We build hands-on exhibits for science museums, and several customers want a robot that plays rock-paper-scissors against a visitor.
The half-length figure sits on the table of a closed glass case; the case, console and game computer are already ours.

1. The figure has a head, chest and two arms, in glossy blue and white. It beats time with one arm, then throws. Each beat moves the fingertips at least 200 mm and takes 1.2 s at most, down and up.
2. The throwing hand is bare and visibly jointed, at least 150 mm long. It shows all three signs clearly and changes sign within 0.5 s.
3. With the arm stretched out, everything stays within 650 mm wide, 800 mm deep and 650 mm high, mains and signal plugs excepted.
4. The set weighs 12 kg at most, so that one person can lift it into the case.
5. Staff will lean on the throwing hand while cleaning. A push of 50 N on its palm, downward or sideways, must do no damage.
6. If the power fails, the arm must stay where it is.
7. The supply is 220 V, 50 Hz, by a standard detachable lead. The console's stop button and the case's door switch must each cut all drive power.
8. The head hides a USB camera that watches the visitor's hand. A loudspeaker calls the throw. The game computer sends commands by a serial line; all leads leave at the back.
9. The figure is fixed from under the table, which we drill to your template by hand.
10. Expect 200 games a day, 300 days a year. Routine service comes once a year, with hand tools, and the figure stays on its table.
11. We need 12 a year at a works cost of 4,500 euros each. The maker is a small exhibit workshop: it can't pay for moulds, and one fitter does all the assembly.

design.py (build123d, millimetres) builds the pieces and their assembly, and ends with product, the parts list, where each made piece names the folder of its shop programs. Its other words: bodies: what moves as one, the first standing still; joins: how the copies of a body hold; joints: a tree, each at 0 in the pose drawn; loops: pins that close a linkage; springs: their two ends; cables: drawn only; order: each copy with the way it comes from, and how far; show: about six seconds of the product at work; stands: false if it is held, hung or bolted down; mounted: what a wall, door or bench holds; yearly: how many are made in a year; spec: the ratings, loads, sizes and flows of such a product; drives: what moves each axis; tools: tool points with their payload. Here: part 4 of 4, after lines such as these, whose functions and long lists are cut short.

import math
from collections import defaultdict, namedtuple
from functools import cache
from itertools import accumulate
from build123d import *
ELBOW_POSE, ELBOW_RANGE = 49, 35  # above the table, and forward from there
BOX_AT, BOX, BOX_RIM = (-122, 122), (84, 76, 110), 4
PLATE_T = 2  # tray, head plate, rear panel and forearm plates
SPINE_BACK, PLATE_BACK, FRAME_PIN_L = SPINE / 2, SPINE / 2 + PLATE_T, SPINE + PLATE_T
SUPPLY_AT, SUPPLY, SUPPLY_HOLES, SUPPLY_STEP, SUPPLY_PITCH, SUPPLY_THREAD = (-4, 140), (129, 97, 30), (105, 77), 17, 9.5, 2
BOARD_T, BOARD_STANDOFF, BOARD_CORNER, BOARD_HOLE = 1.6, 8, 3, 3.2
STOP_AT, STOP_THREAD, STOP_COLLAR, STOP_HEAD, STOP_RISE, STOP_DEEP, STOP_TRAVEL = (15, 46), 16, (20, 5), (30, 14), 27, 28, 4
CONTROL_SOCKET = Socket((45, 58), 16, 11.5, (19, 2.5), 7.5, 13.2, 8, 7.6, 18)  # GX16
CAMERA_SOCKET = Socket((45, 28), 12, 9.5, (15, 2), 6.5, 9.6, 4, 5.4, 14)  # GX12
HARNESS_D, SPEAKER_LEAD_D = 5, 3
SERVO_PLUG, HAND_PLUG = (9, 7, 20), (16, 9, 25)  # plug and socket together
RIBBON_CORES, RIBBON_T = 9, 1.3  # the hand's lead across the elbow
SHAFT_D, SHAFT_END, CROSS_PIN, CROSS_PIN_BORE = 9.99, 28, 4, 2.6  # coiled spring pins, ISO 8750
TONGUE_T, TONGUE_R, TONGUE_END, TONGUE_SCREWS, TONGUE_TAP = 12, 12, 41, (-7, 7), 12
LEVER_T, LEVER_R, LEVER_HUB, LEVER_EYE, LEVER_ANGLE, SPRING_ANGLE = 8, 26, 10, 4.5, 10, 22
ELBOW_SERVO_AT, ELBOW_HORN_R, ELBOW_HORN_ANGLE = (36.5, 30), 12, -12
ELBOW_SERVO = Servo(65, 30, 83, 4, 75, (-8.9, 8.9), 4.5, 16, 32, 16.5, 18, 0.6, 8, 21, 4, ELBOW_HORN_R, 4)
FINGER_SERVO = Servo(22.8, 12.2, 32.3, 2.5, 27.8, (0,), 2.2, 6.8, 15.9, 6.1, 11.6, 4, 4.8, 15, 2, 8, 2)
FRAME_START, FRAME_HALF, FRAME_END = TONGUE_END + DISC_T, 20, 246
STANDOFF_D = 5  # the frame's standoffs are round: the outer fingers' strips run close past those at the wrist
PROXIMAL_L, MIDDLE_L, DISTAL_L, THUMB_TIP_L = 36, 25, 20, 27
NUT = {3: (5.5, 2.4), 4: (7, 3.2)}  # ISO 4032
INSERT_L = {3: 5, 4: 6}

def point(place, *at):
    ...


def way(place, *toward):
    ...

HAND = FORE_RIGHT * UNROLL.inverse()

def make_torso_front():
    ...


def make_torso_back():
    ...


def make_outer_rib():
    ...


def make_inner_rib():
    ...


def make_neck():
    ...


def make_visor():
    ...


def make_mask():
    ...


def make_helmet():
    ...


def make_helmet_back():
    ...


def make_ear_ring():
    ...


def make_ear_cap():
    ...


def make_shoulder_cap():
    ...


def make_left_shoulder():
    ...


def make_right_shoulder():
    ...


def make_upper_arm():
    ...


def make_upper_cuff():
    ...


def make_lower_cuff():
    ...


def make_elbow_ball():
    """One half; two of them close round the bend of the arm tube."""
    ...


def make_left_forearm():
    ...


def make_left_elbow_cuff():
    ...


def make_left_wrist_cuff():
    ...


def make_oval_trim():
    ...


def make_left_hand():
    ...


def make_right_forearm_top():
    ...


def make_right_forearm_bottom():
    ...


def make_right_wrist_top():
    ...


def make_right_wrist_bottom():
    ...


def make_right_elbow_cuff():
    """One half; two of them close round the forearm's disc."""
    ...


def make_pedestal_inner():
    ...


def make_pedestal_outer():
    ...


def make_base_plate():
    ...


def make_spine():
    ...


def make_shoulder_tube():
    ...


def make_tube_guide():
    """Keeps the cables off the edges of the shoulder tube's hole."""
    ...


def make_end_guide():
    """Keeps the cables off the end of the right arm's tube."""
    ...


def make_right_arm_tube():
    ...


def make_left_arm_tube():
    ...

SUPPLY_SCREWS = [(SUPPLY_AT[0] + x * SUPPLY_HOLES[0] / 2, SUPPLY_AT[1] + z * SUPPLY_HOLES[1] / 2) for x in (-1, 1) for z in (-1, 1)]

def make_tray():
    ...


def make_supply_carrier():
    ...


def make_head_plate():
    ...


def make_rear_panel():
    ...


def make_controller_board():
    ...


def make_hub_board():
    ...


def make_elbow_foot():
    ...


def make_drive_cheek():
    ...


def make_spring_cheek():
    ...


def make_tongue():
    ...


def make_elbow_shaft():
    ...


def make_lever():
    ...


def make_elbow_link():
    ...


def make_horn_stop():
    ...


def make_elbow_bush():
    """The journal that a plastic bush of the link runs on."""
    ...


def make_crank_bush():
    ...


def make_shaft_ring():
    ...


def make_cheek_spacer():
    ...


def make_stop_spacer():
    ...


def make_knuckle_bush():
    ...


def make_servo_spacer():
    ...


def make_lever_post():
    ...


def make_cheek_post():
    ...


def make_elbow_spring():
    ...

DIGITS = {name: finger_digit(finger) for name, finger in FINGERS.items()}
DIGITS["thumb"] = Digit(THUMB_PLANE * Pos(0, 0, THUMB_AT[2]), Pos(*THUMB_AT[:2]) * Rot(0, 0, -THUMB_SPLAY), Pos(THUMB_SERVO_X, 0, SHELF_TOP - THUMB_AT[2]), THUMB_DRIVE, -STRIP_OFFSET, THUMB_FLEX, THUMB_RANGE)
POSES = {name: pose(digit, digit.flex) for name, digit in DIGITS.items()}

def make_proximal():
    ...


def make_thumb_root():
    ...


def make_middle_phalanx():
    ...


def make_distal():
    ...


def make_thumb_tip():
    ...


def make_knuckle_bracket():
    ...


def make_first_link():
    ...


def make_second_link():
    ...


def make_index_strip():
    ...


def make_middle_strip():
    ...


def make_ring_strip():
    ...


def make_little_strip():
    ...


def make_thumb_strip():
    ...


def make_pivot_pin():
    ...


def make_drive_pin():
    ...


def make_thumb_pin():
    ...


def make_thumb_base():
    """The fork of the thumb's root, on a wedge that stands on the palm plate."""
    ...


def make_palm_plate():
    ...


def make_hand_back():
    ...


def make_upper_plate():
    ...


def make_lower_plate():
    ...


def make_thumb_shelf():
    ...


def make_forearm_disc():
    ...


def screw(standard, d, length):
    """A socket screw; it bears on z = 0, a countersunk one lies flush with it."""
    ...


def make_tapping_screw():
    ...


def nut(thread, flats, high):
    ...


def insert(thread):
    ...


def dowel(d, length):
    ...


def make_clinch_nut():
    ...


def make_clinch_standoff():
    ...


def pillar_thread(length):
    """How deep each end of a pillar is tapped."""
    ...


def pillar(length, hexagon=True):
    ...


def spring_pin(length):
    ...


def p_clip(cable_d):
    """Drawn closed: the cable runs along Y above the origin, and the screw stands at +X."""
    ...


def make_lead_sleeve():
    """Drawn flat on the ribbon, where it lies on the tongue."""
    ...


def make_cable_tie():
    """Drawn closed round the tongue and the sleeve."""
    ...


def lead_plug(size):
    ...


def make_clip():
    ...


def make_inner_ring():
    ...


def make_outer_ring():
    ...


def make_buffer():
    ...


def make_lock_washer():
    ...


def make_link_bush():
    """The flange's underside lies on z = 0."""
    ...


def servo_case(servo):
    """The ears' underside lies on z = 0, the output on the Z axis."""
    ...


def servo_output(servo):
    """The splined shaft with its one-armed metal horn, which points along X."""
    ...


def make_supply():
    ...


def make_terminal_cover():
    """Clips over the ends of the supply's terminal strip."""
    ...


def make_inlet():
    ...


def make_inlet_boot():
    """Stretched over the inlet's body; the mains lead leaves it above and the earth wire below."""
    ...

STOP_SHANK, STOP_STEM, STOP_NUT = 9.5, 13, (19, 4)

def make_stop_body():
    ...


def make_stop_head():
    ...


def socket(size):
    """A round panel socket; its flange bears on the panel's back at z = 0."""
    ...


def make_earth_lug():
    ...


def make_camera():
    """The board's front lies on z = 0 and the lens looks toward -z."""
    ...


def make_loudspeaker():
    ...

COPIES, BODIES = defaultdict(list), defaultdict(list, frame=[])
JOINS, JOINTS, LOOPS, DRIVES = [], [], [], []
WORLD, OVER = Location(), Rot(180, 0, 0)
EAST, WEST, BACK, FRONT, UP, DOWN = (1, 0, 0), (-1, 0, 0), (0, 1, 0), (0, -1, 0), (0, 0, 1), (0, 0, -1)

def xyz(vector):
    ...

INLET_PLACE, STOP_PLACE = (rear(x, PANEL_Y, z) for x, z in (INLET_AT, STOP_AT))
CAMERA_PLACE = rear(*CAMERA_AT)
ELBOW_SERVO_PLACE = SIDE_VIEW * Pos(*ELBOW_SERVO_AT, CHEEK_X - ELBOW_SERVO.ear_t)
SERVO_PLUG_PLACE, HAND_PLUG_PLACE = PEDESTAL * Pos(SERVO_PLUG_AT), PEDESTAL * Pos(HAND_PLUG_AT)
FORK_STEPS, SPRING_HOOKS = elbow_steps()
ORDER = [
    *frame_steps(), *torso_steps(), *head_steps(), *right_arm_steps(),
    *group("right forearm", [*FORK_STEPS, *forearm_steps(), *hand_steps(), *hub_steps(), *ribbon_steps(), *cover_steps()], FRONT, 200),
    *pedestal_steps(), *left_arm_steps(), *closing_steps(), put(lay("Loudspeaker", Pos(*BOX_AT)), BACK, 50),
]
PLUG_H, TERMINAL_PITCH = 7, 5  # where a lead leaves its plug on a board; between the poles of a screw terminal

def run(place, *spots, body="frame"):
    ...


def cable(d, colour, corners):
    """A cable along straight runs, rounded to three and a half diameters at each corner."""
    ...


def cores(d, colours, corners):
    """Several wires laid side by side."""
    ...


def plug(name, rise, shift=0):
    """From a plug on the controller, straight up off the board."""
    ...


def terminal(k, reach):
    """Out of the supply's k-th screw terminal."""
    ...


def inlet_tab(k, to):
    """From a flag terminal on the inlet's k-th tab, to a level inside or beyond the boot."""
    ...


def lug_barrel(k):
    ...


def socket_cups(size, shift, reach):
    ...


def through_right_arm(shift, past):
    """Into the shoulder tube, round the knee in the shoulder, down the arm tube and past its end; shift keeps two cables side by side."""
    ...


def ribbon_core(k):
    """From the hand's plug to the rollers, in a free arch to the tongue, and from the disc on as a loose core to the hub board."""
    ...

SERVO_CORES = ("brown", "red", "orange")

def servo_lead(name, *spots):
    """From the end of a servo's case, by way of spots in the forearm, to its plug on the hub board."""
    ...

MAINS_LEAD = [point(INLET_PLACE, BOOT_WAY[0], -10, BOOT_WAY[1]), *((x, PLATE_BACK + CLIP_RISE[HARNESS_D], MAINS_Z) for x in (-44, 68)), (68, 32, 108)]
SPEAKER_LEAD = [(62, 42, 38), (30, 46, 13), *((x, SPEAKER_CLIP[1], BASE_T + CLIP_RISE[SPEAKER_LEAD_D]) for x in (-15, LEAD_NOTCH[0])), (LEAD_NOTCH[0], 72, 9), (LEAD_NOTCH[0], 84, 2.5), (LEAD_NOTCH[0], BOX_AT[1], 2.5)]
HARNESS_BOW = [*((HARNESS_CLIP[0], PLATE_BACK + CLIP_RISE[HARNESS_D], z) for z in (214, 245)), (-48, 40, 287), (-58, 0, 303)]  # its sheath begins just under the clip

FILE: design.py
CABLES = [
    cable(HARNESS_D, "white", run(WORLD, *MAINS_LEAD)),
    *(cable(2, colour, inlet_tab(k, -10)) for k, colour in enumerate(("brown", "blue"))),
    *(cable(2, colour, [*run(WORLD, MAINS_LEAD[-1]), *terminal(k, reach)[::-1]]) for k, colour, reach in ((6, "brown", 7), (5, "blue", 9))),
    cable(2.5, "green", [*inlet_tab(2, 5), *run(WORLD, (-41, 29, 18), (-34, 48, 21)), *lug_barrel(0)[::-1]]),
    cable(2.5, "green", [*lug_barrel(1), *run(WORLD, (44, 46, 17)), *lug_barrel(2)[::-1]]),
    cable(2.5, "green", [*lug_barrel(3), *run(WORLD, (50, 12, 34), (66, 46, 74), (68, 46, 112)), *terminal(4, 22)[::-1]]),
    cable(2.5, "green", [*terminal(4, 17), *terminal(2, 17)[::-1]]),
    cable(3, "red", [*terminal(0, 14), *run(WORLD, (70, 48, 205)), *plug("supply", 16, TERMINAL_PITCH / 2)[::-1]]),
    cable(3, "black", [*terminal(3, 11), *run(WORLD, (72, 54, 156), (72, 56, 196)), *plug("supply", 22, -TERMINAL_PITCH / 2)[::-1]]),
    *(cable(1.6, "yellow", [*run(STOP_PLACE, (3, 4 * k, -STOP_DEEP - 6), (3, 4 * k, -STOP_DEEP - 13)), *run(WORLD, (32 + k, 25, 46 - 4 * k), (30 + k, 52, 68), (26 + 2 * k, 62, 90), (12 + 2 * k, 62, 190)), *plug("stop", 20, k)[::-1]]) for k in (-1, 1)),
    cable(4, "grey", [*socket_cups(CONTROL_SOCKET, -2, 16), *run(WORLD, (30, 38, 80), (4, 62, 86), (-12, 62, 170)), *plug("control", 28)[::-1]]),
    cable(SPEAKER_LEAD_D, "black", [*socket_cups(CONTROL_SOCKET, 2, 15), *run(WORLD, *SPEAKER_LEAD, (BOX_AT[0] + BOX[0] / 2, BOX_AT[1], 8))]),
    cable(3.5, "black", [*run(CAMERA_PLACE, (0, 8, BOARD_T + 5), (0, 8, 48)), *run(WORLD, (0, -30, 60), (70, -10, 28), (CAMERA_SOCKET.at[0] + 12, 20, 20)), *socket_cups(CAMERA_SOCKET, 0, 18)[::-1]]),
    *cores(1.4, SERVO_CORES, [*plug("elbow", 14), *run(WORLD, (-36, 40, 284), (-56, 14, 284)), *through_right_arm(-3.2, 8), *run(SERVO_PLUG_PLACE, (0, 0, 28), (0, 0, SERVO_PLUG[2] / 2))]),
    *cores(1.4, SERVO_CORES, [*run(SERVO_PLUG_PLACE, (0, 0, -SERVO_PLUG[2] / 2), (0, 0, -20), (-8, -6, -20)), *run(ELBOW_SERVO_PLACE, (ELBOW_SERVO.axis + 6, 0, -31), *((ELBOW_SERVO.axis + more, 0, -6) for more in (6, 0)))]),
    # the harness lies still; it is drawn up the arm by its two slim plugs
    *(cable(3, "black", [*plug(name, rise), *run(WORLD, (x, 56, 196), (x, 24, 194), HARNESS_BOW[0])]) for name, rise, x in (("hand", 22, -68), ("fingers", 16, -74))),
    cable(HARNESS_D, "black", [*run(WORLD, *HARNESS_BOW), *through_right_arm(2.4, 12)[1:], *run(HAND_PLUG_PLACE, (0, 0, 24), (0, 0, HAND_PLUG[2] / 2))]),
    # only the ribbon moves: 87 mm of it arch between rollers and tongue; the arch flattens as the forearm drops, touches nothing and bends no tighter than 18 mm
    *(ribbon_core(k) for k in range(RIBBON_CORES)),
    *servo_lead("index", (197, 16, 32), (182, 25, 18)),
    *servo_lead("little", (176, 22, -33), (162, 36, -24), (160, 36, 0)),
    *servo_lead("middle", (156, 14, 35), (150, 25, 20)),
    *servo_lead("ring", (136, 22, -33), (136, 36, -24), (136, 36, 0)),
    *servo_lead("thumb", (104, -5, -2), (104, 22, 2)),
]


def copies(name, piece):
    return [place * piece for place in COPIES[name]]


if __name__ == "__main__":
    assembly = Compound(children=[
        *copies("Torso front", make_torso_front()),  # Torso front
        *copies("Torso back", make_torso_back()),  # Torso back
        *copies("Helmet", make_helmet()),  # Helmet
        *copies("Helmet back", make_helmet_back()),  # Helmet back
        *copies("Ear cap", make_ear_cap()),  # Ear cap
        *copies("Shoulder cap", make_shoulder_cap()),  # Shoulder cap
        *copies("Upper arm", make_upper_arm()),  # Upper arm
        *copies("Left forearm", make_left_forearm()),  # Left forearm
        *copies("Right forearm top", make_right_forearm_top()),  # Right forearm top
        *copies("Right forearm bottom", make_right_forearm_bottom()),  # Right forearm bottom
        *copies("Outer rib", make_outer_rib()),  # Outer rib
        *copies("Inner rib", make_inner_rib()),  # Inner rib
        *copies("Neck", make_neck()),  # Neck
        *copies("Mask", make_mask()),  # Mask
        *copies("Ear ring", make_ear_ring()),  # Ear ring
        *copies("Left shoulder", make_left_shoulder()),  # Left shoulder
        *copies("Right shoulder", make_right_shoulder()),  # Right shoulder
        *copies("Upper cuff", make_upper_cuff()),  # Upper cuff
        *copies("Lower cuff", make_lower_cuff()),  # Lower cuff
        *copies("Elbow ball", make_elbow_ball()),  # Elbow ball
        *copies("Left elbow cuff", make_left_elbow_cuff()),  # Left elbow cuff
        *copies("Left wrist cuff", make_left_wrist_cuff()),  # Left wrist cuff
        *copies("Left hand", make_left_hand()),  # Left hand
        *copies("Oval trim", make_oval_trim()),  # Oval trim
        *copies("Right elbow cuff", make_right_elbow_cuff()),  # Right elbow cuff
        *copies("Right wrist top", make_right_wrist_top()),  # Right wrist top
        *copies("Right wrist bottom", make_right_wrist_bottom()),  # Right wrist bottom
        *copies("Pedestal inner", make_pedestal_inner()),  # Pedestal inner
        *copies("Pedestal outer", make_pedestal_outer()),  # Pedestal outer
        *copies("First link", make_first_link()),  # First link
        *copies("Second link", make_second_link()),  # Second link
        *copies("Thumb base", make_thumb_base()),  # Thumb base
        *copies("Tube guide", make_tube_guide()),  # Tube guide
        *copies("End guide", make_end_guide()),  # End guide
        *copies("Visor", make_visor()),  # Visor
        *copies("Base plate", make_base_plate()),  # Base plate
        *copies("Spine", make_spine()),  # Spine
        *copies("Shoulder tube", make_shoulder_tube()),  # Shoulder tube
        *copies("Tray", make_tray()),  # Tray
        *copies("Head plate", make_head_plate()),  # Head plate
        *copies("Left arm tube", make_left_arm_tube()),  # Left arm tube
        *copies("Right arm tube", make_right_arm_tube()),  # Right arm tube
        *copies("Elbow foot", make_elbow_foot()),  # Elbow foot
        *copies("Lever", make_lever()),  # Lever
        *copies("Elbow link", make_elbow_link()),  # Elbow link
        *copies("Horn stop", make_horn_stop()),  # Horn stop
        *copies("Rear panel", make_rear_panel()),  # Rear panel
        *copies("Supply carrier", make_supply_carrier()),  # Supply carrier
        *copies("Upper plate", make_upper_plate()),  # Upper plate
        *copies("Lower plate", make_lower_plate()),  # Lower plate
        *copies("Thumb shelf", make_thumb_shelf()),  # Thumb shelf
        *copies("Palm plate", make_palm_plate()),  # Palm plate
        *copies("Hand back", make_hand_back()),  # Hand back
        *copies("Knuckle bracket", make_knuckle_bracket()),  # Knuckle bracket
        *copies("Proximal", make_proximal()),  # Proximal
        *copies("Middle phalanx", make_middle_phalanx()),  # Middle phalanx
        *copies("Distal", make_distal()),  # Distal
        *copies("Thumb root", make_thumb_root()),  # Thumb root
        *copies("Thumb tip", make_thumb_tip()),  # Thumb tip
        *copies("Index strip", make_index_strip()),  # Index strip
        *copies("Middle strip", make_middle_strip()),  # Middle strip
        *copies("Ring strip", make_ring_strip()),  # Ring strip
        *copies("Little strip", make_little_strip()),  # Little strip
        *copies("Thumb strip", make_thumb_strip()),  # Thumb strip
        *copies("Tongue", make_tongue()),  # Tongue
        *copies("Forearm disc", make_forearm_disc()),  # Forearm disc
        *copies("Cheek spacer", make_cheek_spacer()),  # Cheek spacer
        *copies("Stop spacer", make_stop_spacer()),  # Stop spacer
        *copies("Drive cheek", make_drive_cheek()),  # Drive cheek
        *copies("Spring cheek", make_spring_cheek()),  # Spring cheek
        *copies("Elbow shaft", make_elbow_shaft()),  # Elbow shaft
        *copies("Lever post", make_lever_post()),  # Lever post
        *copies("Cheek post", make_cheek_post()),  # Cheek post
        *copies("Pivot pin", make_pivot_pin()),  # Pivot pin
        *copies("Drive pin", make_drive_pin()),  # Drive pin
        *copies("Thumb pin", make_thumb_pin()),  # Thumb pin
        *copies("Shaft ring", make_shaft_ring()),  # Shaft ring
        *copies("Elbow bush", make_elbow_bush()),  # Elbow bush
        *copies("Crank bush", make_crank_bush()),  # Crank bush
        *copies("Knuckle bush", make_knuckle_bush()),  # Knuckle bush
        *copies("Servo spacer", make_servo_spacer()),  # Servo spacer
        *copies("Elbow spring", make_elbow_spring()),  # Elbow spring
        *copies("Controller board", make_controller_board()),  # Controller board
        *copies("Hub board", make_hub_board()),  # Hub board
        *copies("Bearing inner ring", make_inner_ring()),  # Bearing inner ring
        *copies("Bearing outer ring", make_outer_ring()),  # Bearing outer ring
        *copies("Board pillar", pillar(BOARD_STANDOFF)),  # Board pillar
        *copies("Buffer", make_buffer()),  # Buffer
        *copies("Button screw M3x10", screw("ISO7380", 3, 10)),  # Button screw M3x10
        *copies("Button screw M3x5", screw("ISO7380", 3, 5)),  # Button screw M3x5
        *copies("Button screw M3x6", screw("ISO7380", 3, 6)),  # Button screw M3x6
        *copies("Button screw M3x8", screw("ISO7380", 3, 8)),  # Button screw M3x8
        *copies("Button screw M4x12", screw("ISO7380", 4, 12)),  # Button screw M4x12
        *copies("Button screw M4x16", screw("ISO7380", 4, 16)),  # Button screw M4x16
        *copies("Button screw M4x25", screw("ISO7380", 4, 25)),  # Button screw M4x25
        *copies("Button screw M4x8", screw("ISO7380", 4, 8)),  # Button screw M4x8
        *copies("Cable tie", make_cable_tie()),  # Cable tie
        *copies("Camera", make_camera()),  # Camera
        *copies("Camera socket", socket(CAMERA_SOCKET)),  # Camera socket
        *copies("Camera socket nut", nut(CAMERA_SOCKET.thread, CAMERA_SOCKET.nut, PLATE_T)),  # Camera socket nut
        *copies("Clinch nut", make_clinch_nut()),  # Clinch nut
        *copies("Clinch standoff", make_clinch_standoff()),  # Clinch standoff
        *copies("Control socket", socket(CONTROL_SOCKET)),  # Control socket
        *copies("Control socket nut", nut(CONTROL_SOCKET.thread, CONTROL_SOCKET.nut, PLATE_T)),  # Control socket nut
        *copies("Dowel 2x12", dowel(2, 12)),  # Dowel 2x12
        *copies("E-clip", make_clip()),  # E-clip
        *copies("Earth lug", make_earth_lug()),  # Earth lug
        *copies("Elbow servo case", servo_case(ELBOW_SERVO)),  # Elbow servo case
        *copies("Elbow servo output", servo_output(ELBOW_SERVO)),  # Elbow servo output
        *copies("Finger servo case", servo_case(FINGER_SERVO)),  # Finger servo case
        *copies("Finger servo output", servo_output(FINGER_SERVO)),  # Finger servo output
        *copies("Hand plug", lead_plug(HAND_PLUG)),  # Hand plug
        *copies("Harness clip", p_clip(HARNESS_D)),  # Harness clip
        *copies("Inlet boot", make_inlet_boot()),  # Inlet boot
        *copies("Insert M3", insert(3)),  # Insert M3
        *copies("Insert M4", insert(4)),  # Insert M4
        *copies("Lead sleeve", make_lead_sleeve()),  # Lead sleeve
        *copies("Link bush", make_link_bush()),  # Link bush
        *copies("Lock washer", make_lock_washer()),  # Lock washer
        *copies("Loudspeaker", make_loudspeaker()),  # Loudspeaker
        *copies("Mains inlet", make_inlet()),  # Mains inlet
        *copies("Nut M3", nut(3, *NUT[3])),  # Nut M3
        *copies("Nut M4", nut(4, *NUT[4])),  # Nut M4
        *copies("Power supply", make_supply()),  # Power supply
        *copies("Screw M2x12", screw("ISO4762", 2, 12)),  # Screw M2x12
        *copies("Screw M2x5", screw("ISO4762", 2, 5)),  # Screw M2x5
        *copies("Screw M2x6", screw("ISO4762", 2, 6)),  # Screw M2x6
        *copies("Screw M3x4", screw("ISO4762", 3, 4)),  # Screw M3x4
        *copies("Screw M3x6", screw("ISO4762", 3, 6)),  # Screw M3x6
        *copies("Screw M3x8", screw("ISO4762", 3, 8)),  # Screw M3x8
        *copies("Screw M4x10", screw("ISO4762", 4, 10)),  # Screw M4x10
        *copies("Screw M4x12", screw("ISO4762", 4, 12)),  # Screw M4x12
        *copies("Screw M4x35", screw("ISO4762", 4, 35)),  # Screw M4x35
        *copies("Screw M4x6", screw("ISO4762", 4, 6)),  # Screw M4x6
        *copies("Servo plug", lead_plug(SERVO_PLUG)),  # Servo plug
        *copies("Speaker clip", p_clip(SPEAKER_LEAD_D)),  # Speaker clip
        *copies("Spring pin 4x20", spring_pin(2 * LEVER_HUB)),  # Spring pin 4x20
        *copies("Spring pin 4x24", spring_pin(2 * TONGUE_R)),  # Spring pin 4x24
        *copies("Spring pin 4x32", spring_pin(FRAME_PIN_L)),  # Spring pin 4x32
        *copies("Standoff", pillar(2 * FRAME_HALF, hexagon=False)),  # Standoff
        *copies("Stop body", make_stop_body()),  # Stop body
        *copies("Stop head", make_stop_head()),  # Stop head
        *copies("Stop nut", nut(STOP_THREAD, *STOP_NUT)),  # Stop nut
        *copies("Sunk screw M3x10", screw("ISO10642", 3, 10)),  # Sunk screw M3x10
        *copies("Sunk screw M3x6", screw("ISO10642", 3, 6)),  # Sunk screw M3x6
        *copies("Sunk screw M4x12", screw("ISO10642", 4, 12)),  # Sunk screw M4x12
        *copies("Sunk screw M4x16", screw("ISO10642", 4, 16)),  # Sunk screw M4x16
        *copies("Tapping screw", make_tapping_screw()),  # Tapping screw
        *copies("Terminal cover", make_terminal_cover()),  # Terminal cover
    ])

BLUE, WHITE = "#1470a8 paint", "white paint"
MADE = {  # (material, finish): pieces
    ("PA12", BLUE): ("Torso front", "Torso back", "Helmet", "Helmet back", "Ear cap", "Shoulder cap", "Upper arm", "Left forearm", "Right forearm top", "Right forearm bottom"),
    ("PA12", WHITE): ("Outer rib", "Inner rib", "Neck", "Mask", "Ear ring", "Left shoulder", "Right shoulder", "Upper cuff", "Lower cuff", "Elbow ball", "Left elbow cuff", "Left wrist cuff", "Left hand", "Oval trim",
                      "Right elbow cuff", "Right wrist top", "Right wrist bottom", "Pedestal inner", "Pedestal outer"),
    ("PA12", "black plastic"): ("First link", "Second link", "Tube guide", "End guide"),
    ("PA12", "grey plastic"): ("Thumb base",),
    ("acrylic", "#2b2412 plastic"): ("Visor",),
    ("mild steel S235", "dark grey paint"): ("Base plate", "Spine", "Shoulder tube", "Tray", "Head plate"),
    ("mild steel S235", "zinc steel"): ("Left arm tube", "Right arm tube"),
    ("mild steel S235", "blackened steel"): ("Elbow foot", "Lever", "Elbow link", "Horn stop"),
    ("galvanised steel DX51D", "zinc steel"): ("Rear panel", "Supply carrier"),
    ("aluminium 5052-H32", "aluminium"): ("Upper plate", "Lower plate", "Thumb shelf", "Palm plate", "Hand back", "Knuckle bracket", "Proximal", "Middle phalanx", "Distal", "Thumb root", "Thumb tip"),
    ("aluminium 5052-H32", "black anodised aluminium"): ("Index strip", "Middle strip", "Ring strip", "Little strip", "Thumb strip"),
    ("aluminium 6061-T6", "aluminium"): ("Tongue", "Forearm disc", "Cheek spacer", "Stop spacer"),
    ("aluminium 6061-T6", "black anodised aluminium"): ("Drive cheek", "Spring cheek"),
    ("alloy steel 42CrMo4", "blackened steel"): ("Elbow shaft",),
    ("stainless steel 303", "stainless steel"): ("Lever post", "Cheek post", "Elbow bush", "Pivot pin", "Drive pin", "Thumb pin"),
    ("brass C360", "brass"): ("Shaft ring", "Crank bush", "Knuckle bush", "Servo spacer"),
    ("spring steel", "steel"): ("Elbow spring",),
    ("FR4", "green plastic"): ("Controller board", "Hub board"),
}
SCREW_STANDARDS = {"Screw": "ISO4762", "Button screw": "ISO7380", "Sunk screw": "ISO10642", "Nut": "ISO4032", "Dowel": "ISO2338"}


def thread(male, d, pitch, start, end, at=(0, 0)):
    return {"male": male, "d": d, "pitch": pitch, "from": [*at, start], "to": [*at, end]}


def unit(name, material, finish, grams, *threads):
    return {"bought": name, "material": material, "finish": finish, "grams": grams, **({"threads": list(threads)} if threads else {})}


BIG_SERVO, SMALL_SERVO = "digital servo 60 kg cm, 65 x 30, steel gears, 5.7 N m and 3.5 A at 6 V, with metal horn", "13 g servo, metal gears, 0.18 N m and 0.8 A at stall, with 8 mm metal horn"
STOP_BUTTON = "latching stop switch, red mushroom, 16 mm, 1 NC, 5 A"
GX16, GX12 = "GX aviation connector, 16 mm panel socket, 8 pins, 125 V, 5 A", "GX aviation connector, 12 mm panel socket, 4 pins, 125 V, 5 A"
PIECES = {name: {"folder": name.lower().replace(" ", "_"), "material": material, "finish": finish} for (material, finish), names in MADE.items() for name in names}
PIECES |= {name: {"bought": f"{SCREW_STANDARDS[kind]} {size}"} for name in COPIES for kind, _, size in [name.rpartition(" ")] if kind in SCREW_STANDARDS}
PIECES |= {
    "Insert M3": {"bought": f"INSERT M3x{INSERT_L[3]}"}, "Insert M4": {"bought": f"INSERT M4x{INSERT_L[4]}"},
    "Clinch nut": {"bought": "CLINCH M3"}, "Clinch standoff": {"bought": f"STANDOFF M3x{BOARD_STANDOFF}"},
    "Tapping screw": {"bought": "TAPPING 2.2x6.5"}, "E-clip": {"bought": "DIN6799 1.9"},
    "Bearing outer ring": {"bought": "BEARING 6900"}, "Bearing inner ring": {"bought": "BEARING 6900"},
    "Buffer": unit("rubber sleeve for an 8 mm pin, 12 x 12, 70 Shore A", "rubber", "black rubber", 0.9),
    "Lead sleeve": unit("rubber cable sleeve, 8 bore, 1 wall, 16 long", "rubber", "black rubber", 0.5),
    "Link bush": unit("flanged plain bush 8 x 10 x 5.5, flange 15, plastic", "filled pa6 with solid lubricant", "dark grey plastic", 0.37),
    "Lock washer": unit("serrated lock washer M4, DIN 6798 A", "spring steel", "zinc steel", 0.1),
    **{name: unit(f"{kind} M3 x {length}, tapped at both ends", "brass", "brass", grams, thread(False, 3, 0.5, 0, pillar_thread(length)), thread(False, 3, 0.5, length, length - pillar_thread(length)))
       for name, kind, length, grams in (("Standoff", f"round brass pillar, {STANDOFF_D} across,", 2 * FRAME_HALF, 6), ("Board pillar", "brass pillar", BOARD_STANDOFF, 1.4))},
    **{f"Spring pin {CROSS_PIN}x{length}": unit(f"coiled spring pin {CROSS_PIN} x {length}, ISO 8750", "spring steel", "blackened steel", round(length / 18, 1)) for length in (2 * LEVER_HUB, 2 * TONGUE_R, FRAME_PIN_L)},
    **{name: unit(f"nylon P-clip for a cable of {d} mm", "pa6", "black plastic", 0.6) for name, d in (("Harness clip", HARNESS_D), ("Speaker clip", SPEAKER_LEAD_D))},
    "Cable tie": unit("nylon tie, 2.5 wide, 80 N", "pa66", "black plastic", 0.3),
    "Servo plug": unit("latching three-pole plug and socket in a lead, 5 A", "pa66", "black plastic", 1.5),
    "Hand plug": unit("latching ten-pole plug and socket in a lead, 5 A", "pa66", "black plastic", 4),
    "Elbow servo case": unit(BIG_SERVO, "aluminium", "black plastic", 150),
    "Elbow servo output": unit(BIG_SERVO, "aluminium", "aluminium", 10, thread(False, 4, 0.7, ELBOW_SERVO.horn_top, ELBOW_SERVO.horn_top - ELBOW_SERVO.horn_t, (ELBOW_HORN_R, 0))),
    "Finger servo case": unit(SMALL_SERVO, "pa6, glass-filled", "black plastic", 12.7),
    "Finger servo output": unit(SMALL_SERVO, "brass", "aluminium", 1.1, thread(False, 2, 0.4, FINGER_SERVO.horn_top, FINGER_SERVO.horn_top - FINGER_SERVO.horn_t, (FINGER_SERVO.horn_r, 0))),
    "Power supply": unit("enclosed power supply 6 V 72 W, 12 A, 129 x 97 x 30", "aluminium", "aluminium", 340,
                         *(thread(False, 3, 0.5, 0, SUPPLY_THREAD + 1, (x - SUPPLY_AT[0], z - SUPPLY_AT[1])) for x, z in SUPPLY_SCREWS)),
    "Mains inlet": unit("IEC appliance inlet with switch and fuse, C14, 10 A, screwed", "pa6", "black plastic", 30),
    "Inlet boot": unit("insulating boot for a switched IEC inlet, soft PVC, UL94 V0", "soft PVC, rubber-like", "black rubber", 14),
    "Terminal cover": unit("clip-on cover for the supply's seven terminals, UL94 V0", "PC V0", "clear", 2),
    "Earth lug": unit("bare crimp lug M4, 1.5 mm2", "copper, tinned", "tin", 0.6),
    "Stop body": unit(STOP_BUTTON, "pa6", "black plastic", 10, thread(True, STOP_THREAD, 1, -STOP_SHANK, -0.5)),
    "Stop head": unit(STOP_BUTTON, "pa6", "red plastic", 6),
    "Stop nut": unit("panel nut M16 x 1, plastic", "pa6", "grey plastic", 1.5, thread(False, STOP_THREAD, 1, 0, STOP_NUT[1])),
    "Control socket": unit(GX16, "zinc alloy, nickel plated", "nickel", 12, thread(True, CONTROL_SOCKET.thread, 1, 0, CONTROL_SOCKET.front)),
    "Control socket nut": unit("panel nut M16 x 1, brass", "brass, nickel plated", "nickel", 1.4, thread(False, CONTROL_SOCKET.thread, 1, 0, PLATE_T)),
    "Camera socket": unit(GX12, "zinc alloy, nickel plated", "nickel", 6, thread(True, CAMERA_SOCKET.thread, 1, 0, CAMERA_SOCKET.front)),
    "Camera socket nut": unit("panel nut M12 x 1, brass", "brass, nickel plated", "nickel", 0.9, thread(False, CAMERA_SOCKET.thread, 1, 0, PLATE_T)),
    "Camera": unit("USB board camera 1080p, 30 frames/s, 5 V 1 W, M12 lens", "FR4", "black plastic", 14),
    "Loudspeaker": unit("powered loudspeaker box 5 V 3 W", "MDF", "black plastic", 450),
}


def throw(*shut, elbow=0):
    """The hand's sign: the digits named are closed, the others open."""
    return {"elbow": elbow, **{name: digit.range - digit.flex if name in shut else -digit.flex for name, digit in DIGITS.items()}}


ROCK, SCISSORS, PAPER = tuple(DIGITS), ("ring", "little", "thumb"), ()
MIDDLE_TIP, FINGERTIP = BODIES["middle distal"][0], point(HAND * DIGITS["middle"].plane * POSES["middle"].distal, DISTAL_L, 0)
LOADS = [
    *({"on": "Palm plate-1", "newtons": 50, "way": xyz(way(HAND, push))} for push in (DOWN, FRONT)),  # a hand's push; the elbow's servo gives way at about this
    {"on": MIDDLE_TIP, "newtons": 1.4, "way": xyz(way(HAND, FRONT)), "at": xyz(FINGERTIP)},  # its servo stalled
    {"joint": "elbow", "newton_metres": 15.6},  # its servo stalled, at the end of the swing
]

product = {
    "name": "Rock-paper-scissors robot",
    "yearly": 12,
    "pieces": PIECES,
    "bodies": dict(BODIES),
    # The screws of the elbow drive, the forearm frame and the hand are set with medium threadlocker
    # The digits' pins and bushes and the spring's eyes get PTFE grease, at assembly and once a year; the elbow link's bushes run dry
    # The body frame is pinned, tacked square on a surface plate and then welded
    "joins": JOINS,
    "joints": JOINTS,
    "loops": LOOPS,
    "drives": DRIVES,
    # The spring pulls 28 to 52 N and balances the forearm's 0.8 to 1.2 N m to within 0.12, so the arm stays put without power
    "springs": [{"copy": "Elbow spring-1", "from": ["frame", xyz(SPRING_HOOKS[0])], "to": ["forearm", xyz(SPRING_HOOKS[1])]}],
    "tools": [{"on": MIDDLE_TIP, "at": xyz(FINGERTIP), "payload_kg": 0}],  # the hand only gestures
    # Rails: 220 V, 0.4 A from the inlet, through its T2A fuse and two-pole switch, to the supply: a sheathed lead (white; brown, blue) in two clips, both its ends covered.
    #   Earth to the panel's stud, the frame's earth screw, the supply and its 0 V (green).
    #   6 V, 12 A from the supply to the controller (red, black); 5 V, 0.1 A from the controller's regulator to its processor.
    #   Servo rail, 6 V, 7.5 A with all six stalled: through the controller's 7.5 A fuse, its relay, which closes without current, and a soft-start transistor.
    #   Elbow and hand each have a 4 A fuse and a shunt; the processor opens the relay when a stall lasts a second.
    # Elbow servo, 3.5 A: driver and potentiometer in its case, pulses from the controller, by its own lead through the right arm, with a plug in the pedestal (brown, red, orange).
    # Five finger servos, 0.8 A each: the same, by the nine-core harness, a plug in the pedestal and the ribbon (black) to the hub board; from there each by a 0.75 A polyfuse and its lead (brown, red, orange).
    # Stop chain, behind a 0.5 A polyfuse: the service stop button (yellow) and the case's loop, a stop button at the console and the door switch (grey, control socket).
    #   All three are in series and feed both the relay's coil and the transistor's gate drive, so any one cuts all drives twice; a welded contact is sensed.
    # Start button and the game computer's serial line: control socket to the controller's inputs (grey).
    # Camera, 5 V, 0.2 A: USB from the game computer by the camera socket. Loudspeaker, 5 V, 0.6 A, and its sound: from the control socket.
    "cables": CABLES,
    "order": ORDER,
    # Thumb first: its path crosses the fingers', so the controller holds them at 40 degrees or less while it travels, and for 0.1 s after
    # It beats with the hand open, since a fist's fingertips would move only 175 mm, and forms the sign at the throw; the other signs follow with the arm down
    # A change of sign takes 0.6 to 0.8 s here; before release it must be quickened to 0.5 s
    "show": [
        {"move": throw(*PAPER, elbow=ELBOW_RANGE), "seconds": 0.5}, {"move": throw(*PAPER), "seconds": 0.5},
        {"move": throw(*PAPER, elbow=ELBOW_RANGE), "seconds": 0.5}, {"move": throw(*PAPER), "seconds": 0.5},
        {"move": throw("thumb", elbow=ELBOW_RANGE / 2), "seconds": 0.3}, {"move": throw(*SCISSORS, elbow=ELBOW_RANGE), "seconds": 0.4},
        {"move": throw(*SCISSORS, elbow=ELBOW_RANGE), "seconds": 0.6}, {"move": throw(*ROCK, elbow=ELBOW_RANGE), "seconds": 0.6},
        {"move": throw("thumb", elbow=ELBOW_RANGE), "seconds": 0.4}, {"move": throw(*PAPER, elbow=ELBOW_RANGE), "seconds": 0.4},
        {"move": {name: 0 for name in throw()}, "seconds": 0.8},
    ],
    "spec": {"grams": 10000, "volts": 220, "watts": 72, "loads": LOADS},
    "stands": False,
    "mounted": ["Base plate-1", "Elbow foot-1", "Loudspeaker-1"],  # the two plates are bolted down; the loudspeaker only stands on the table
}
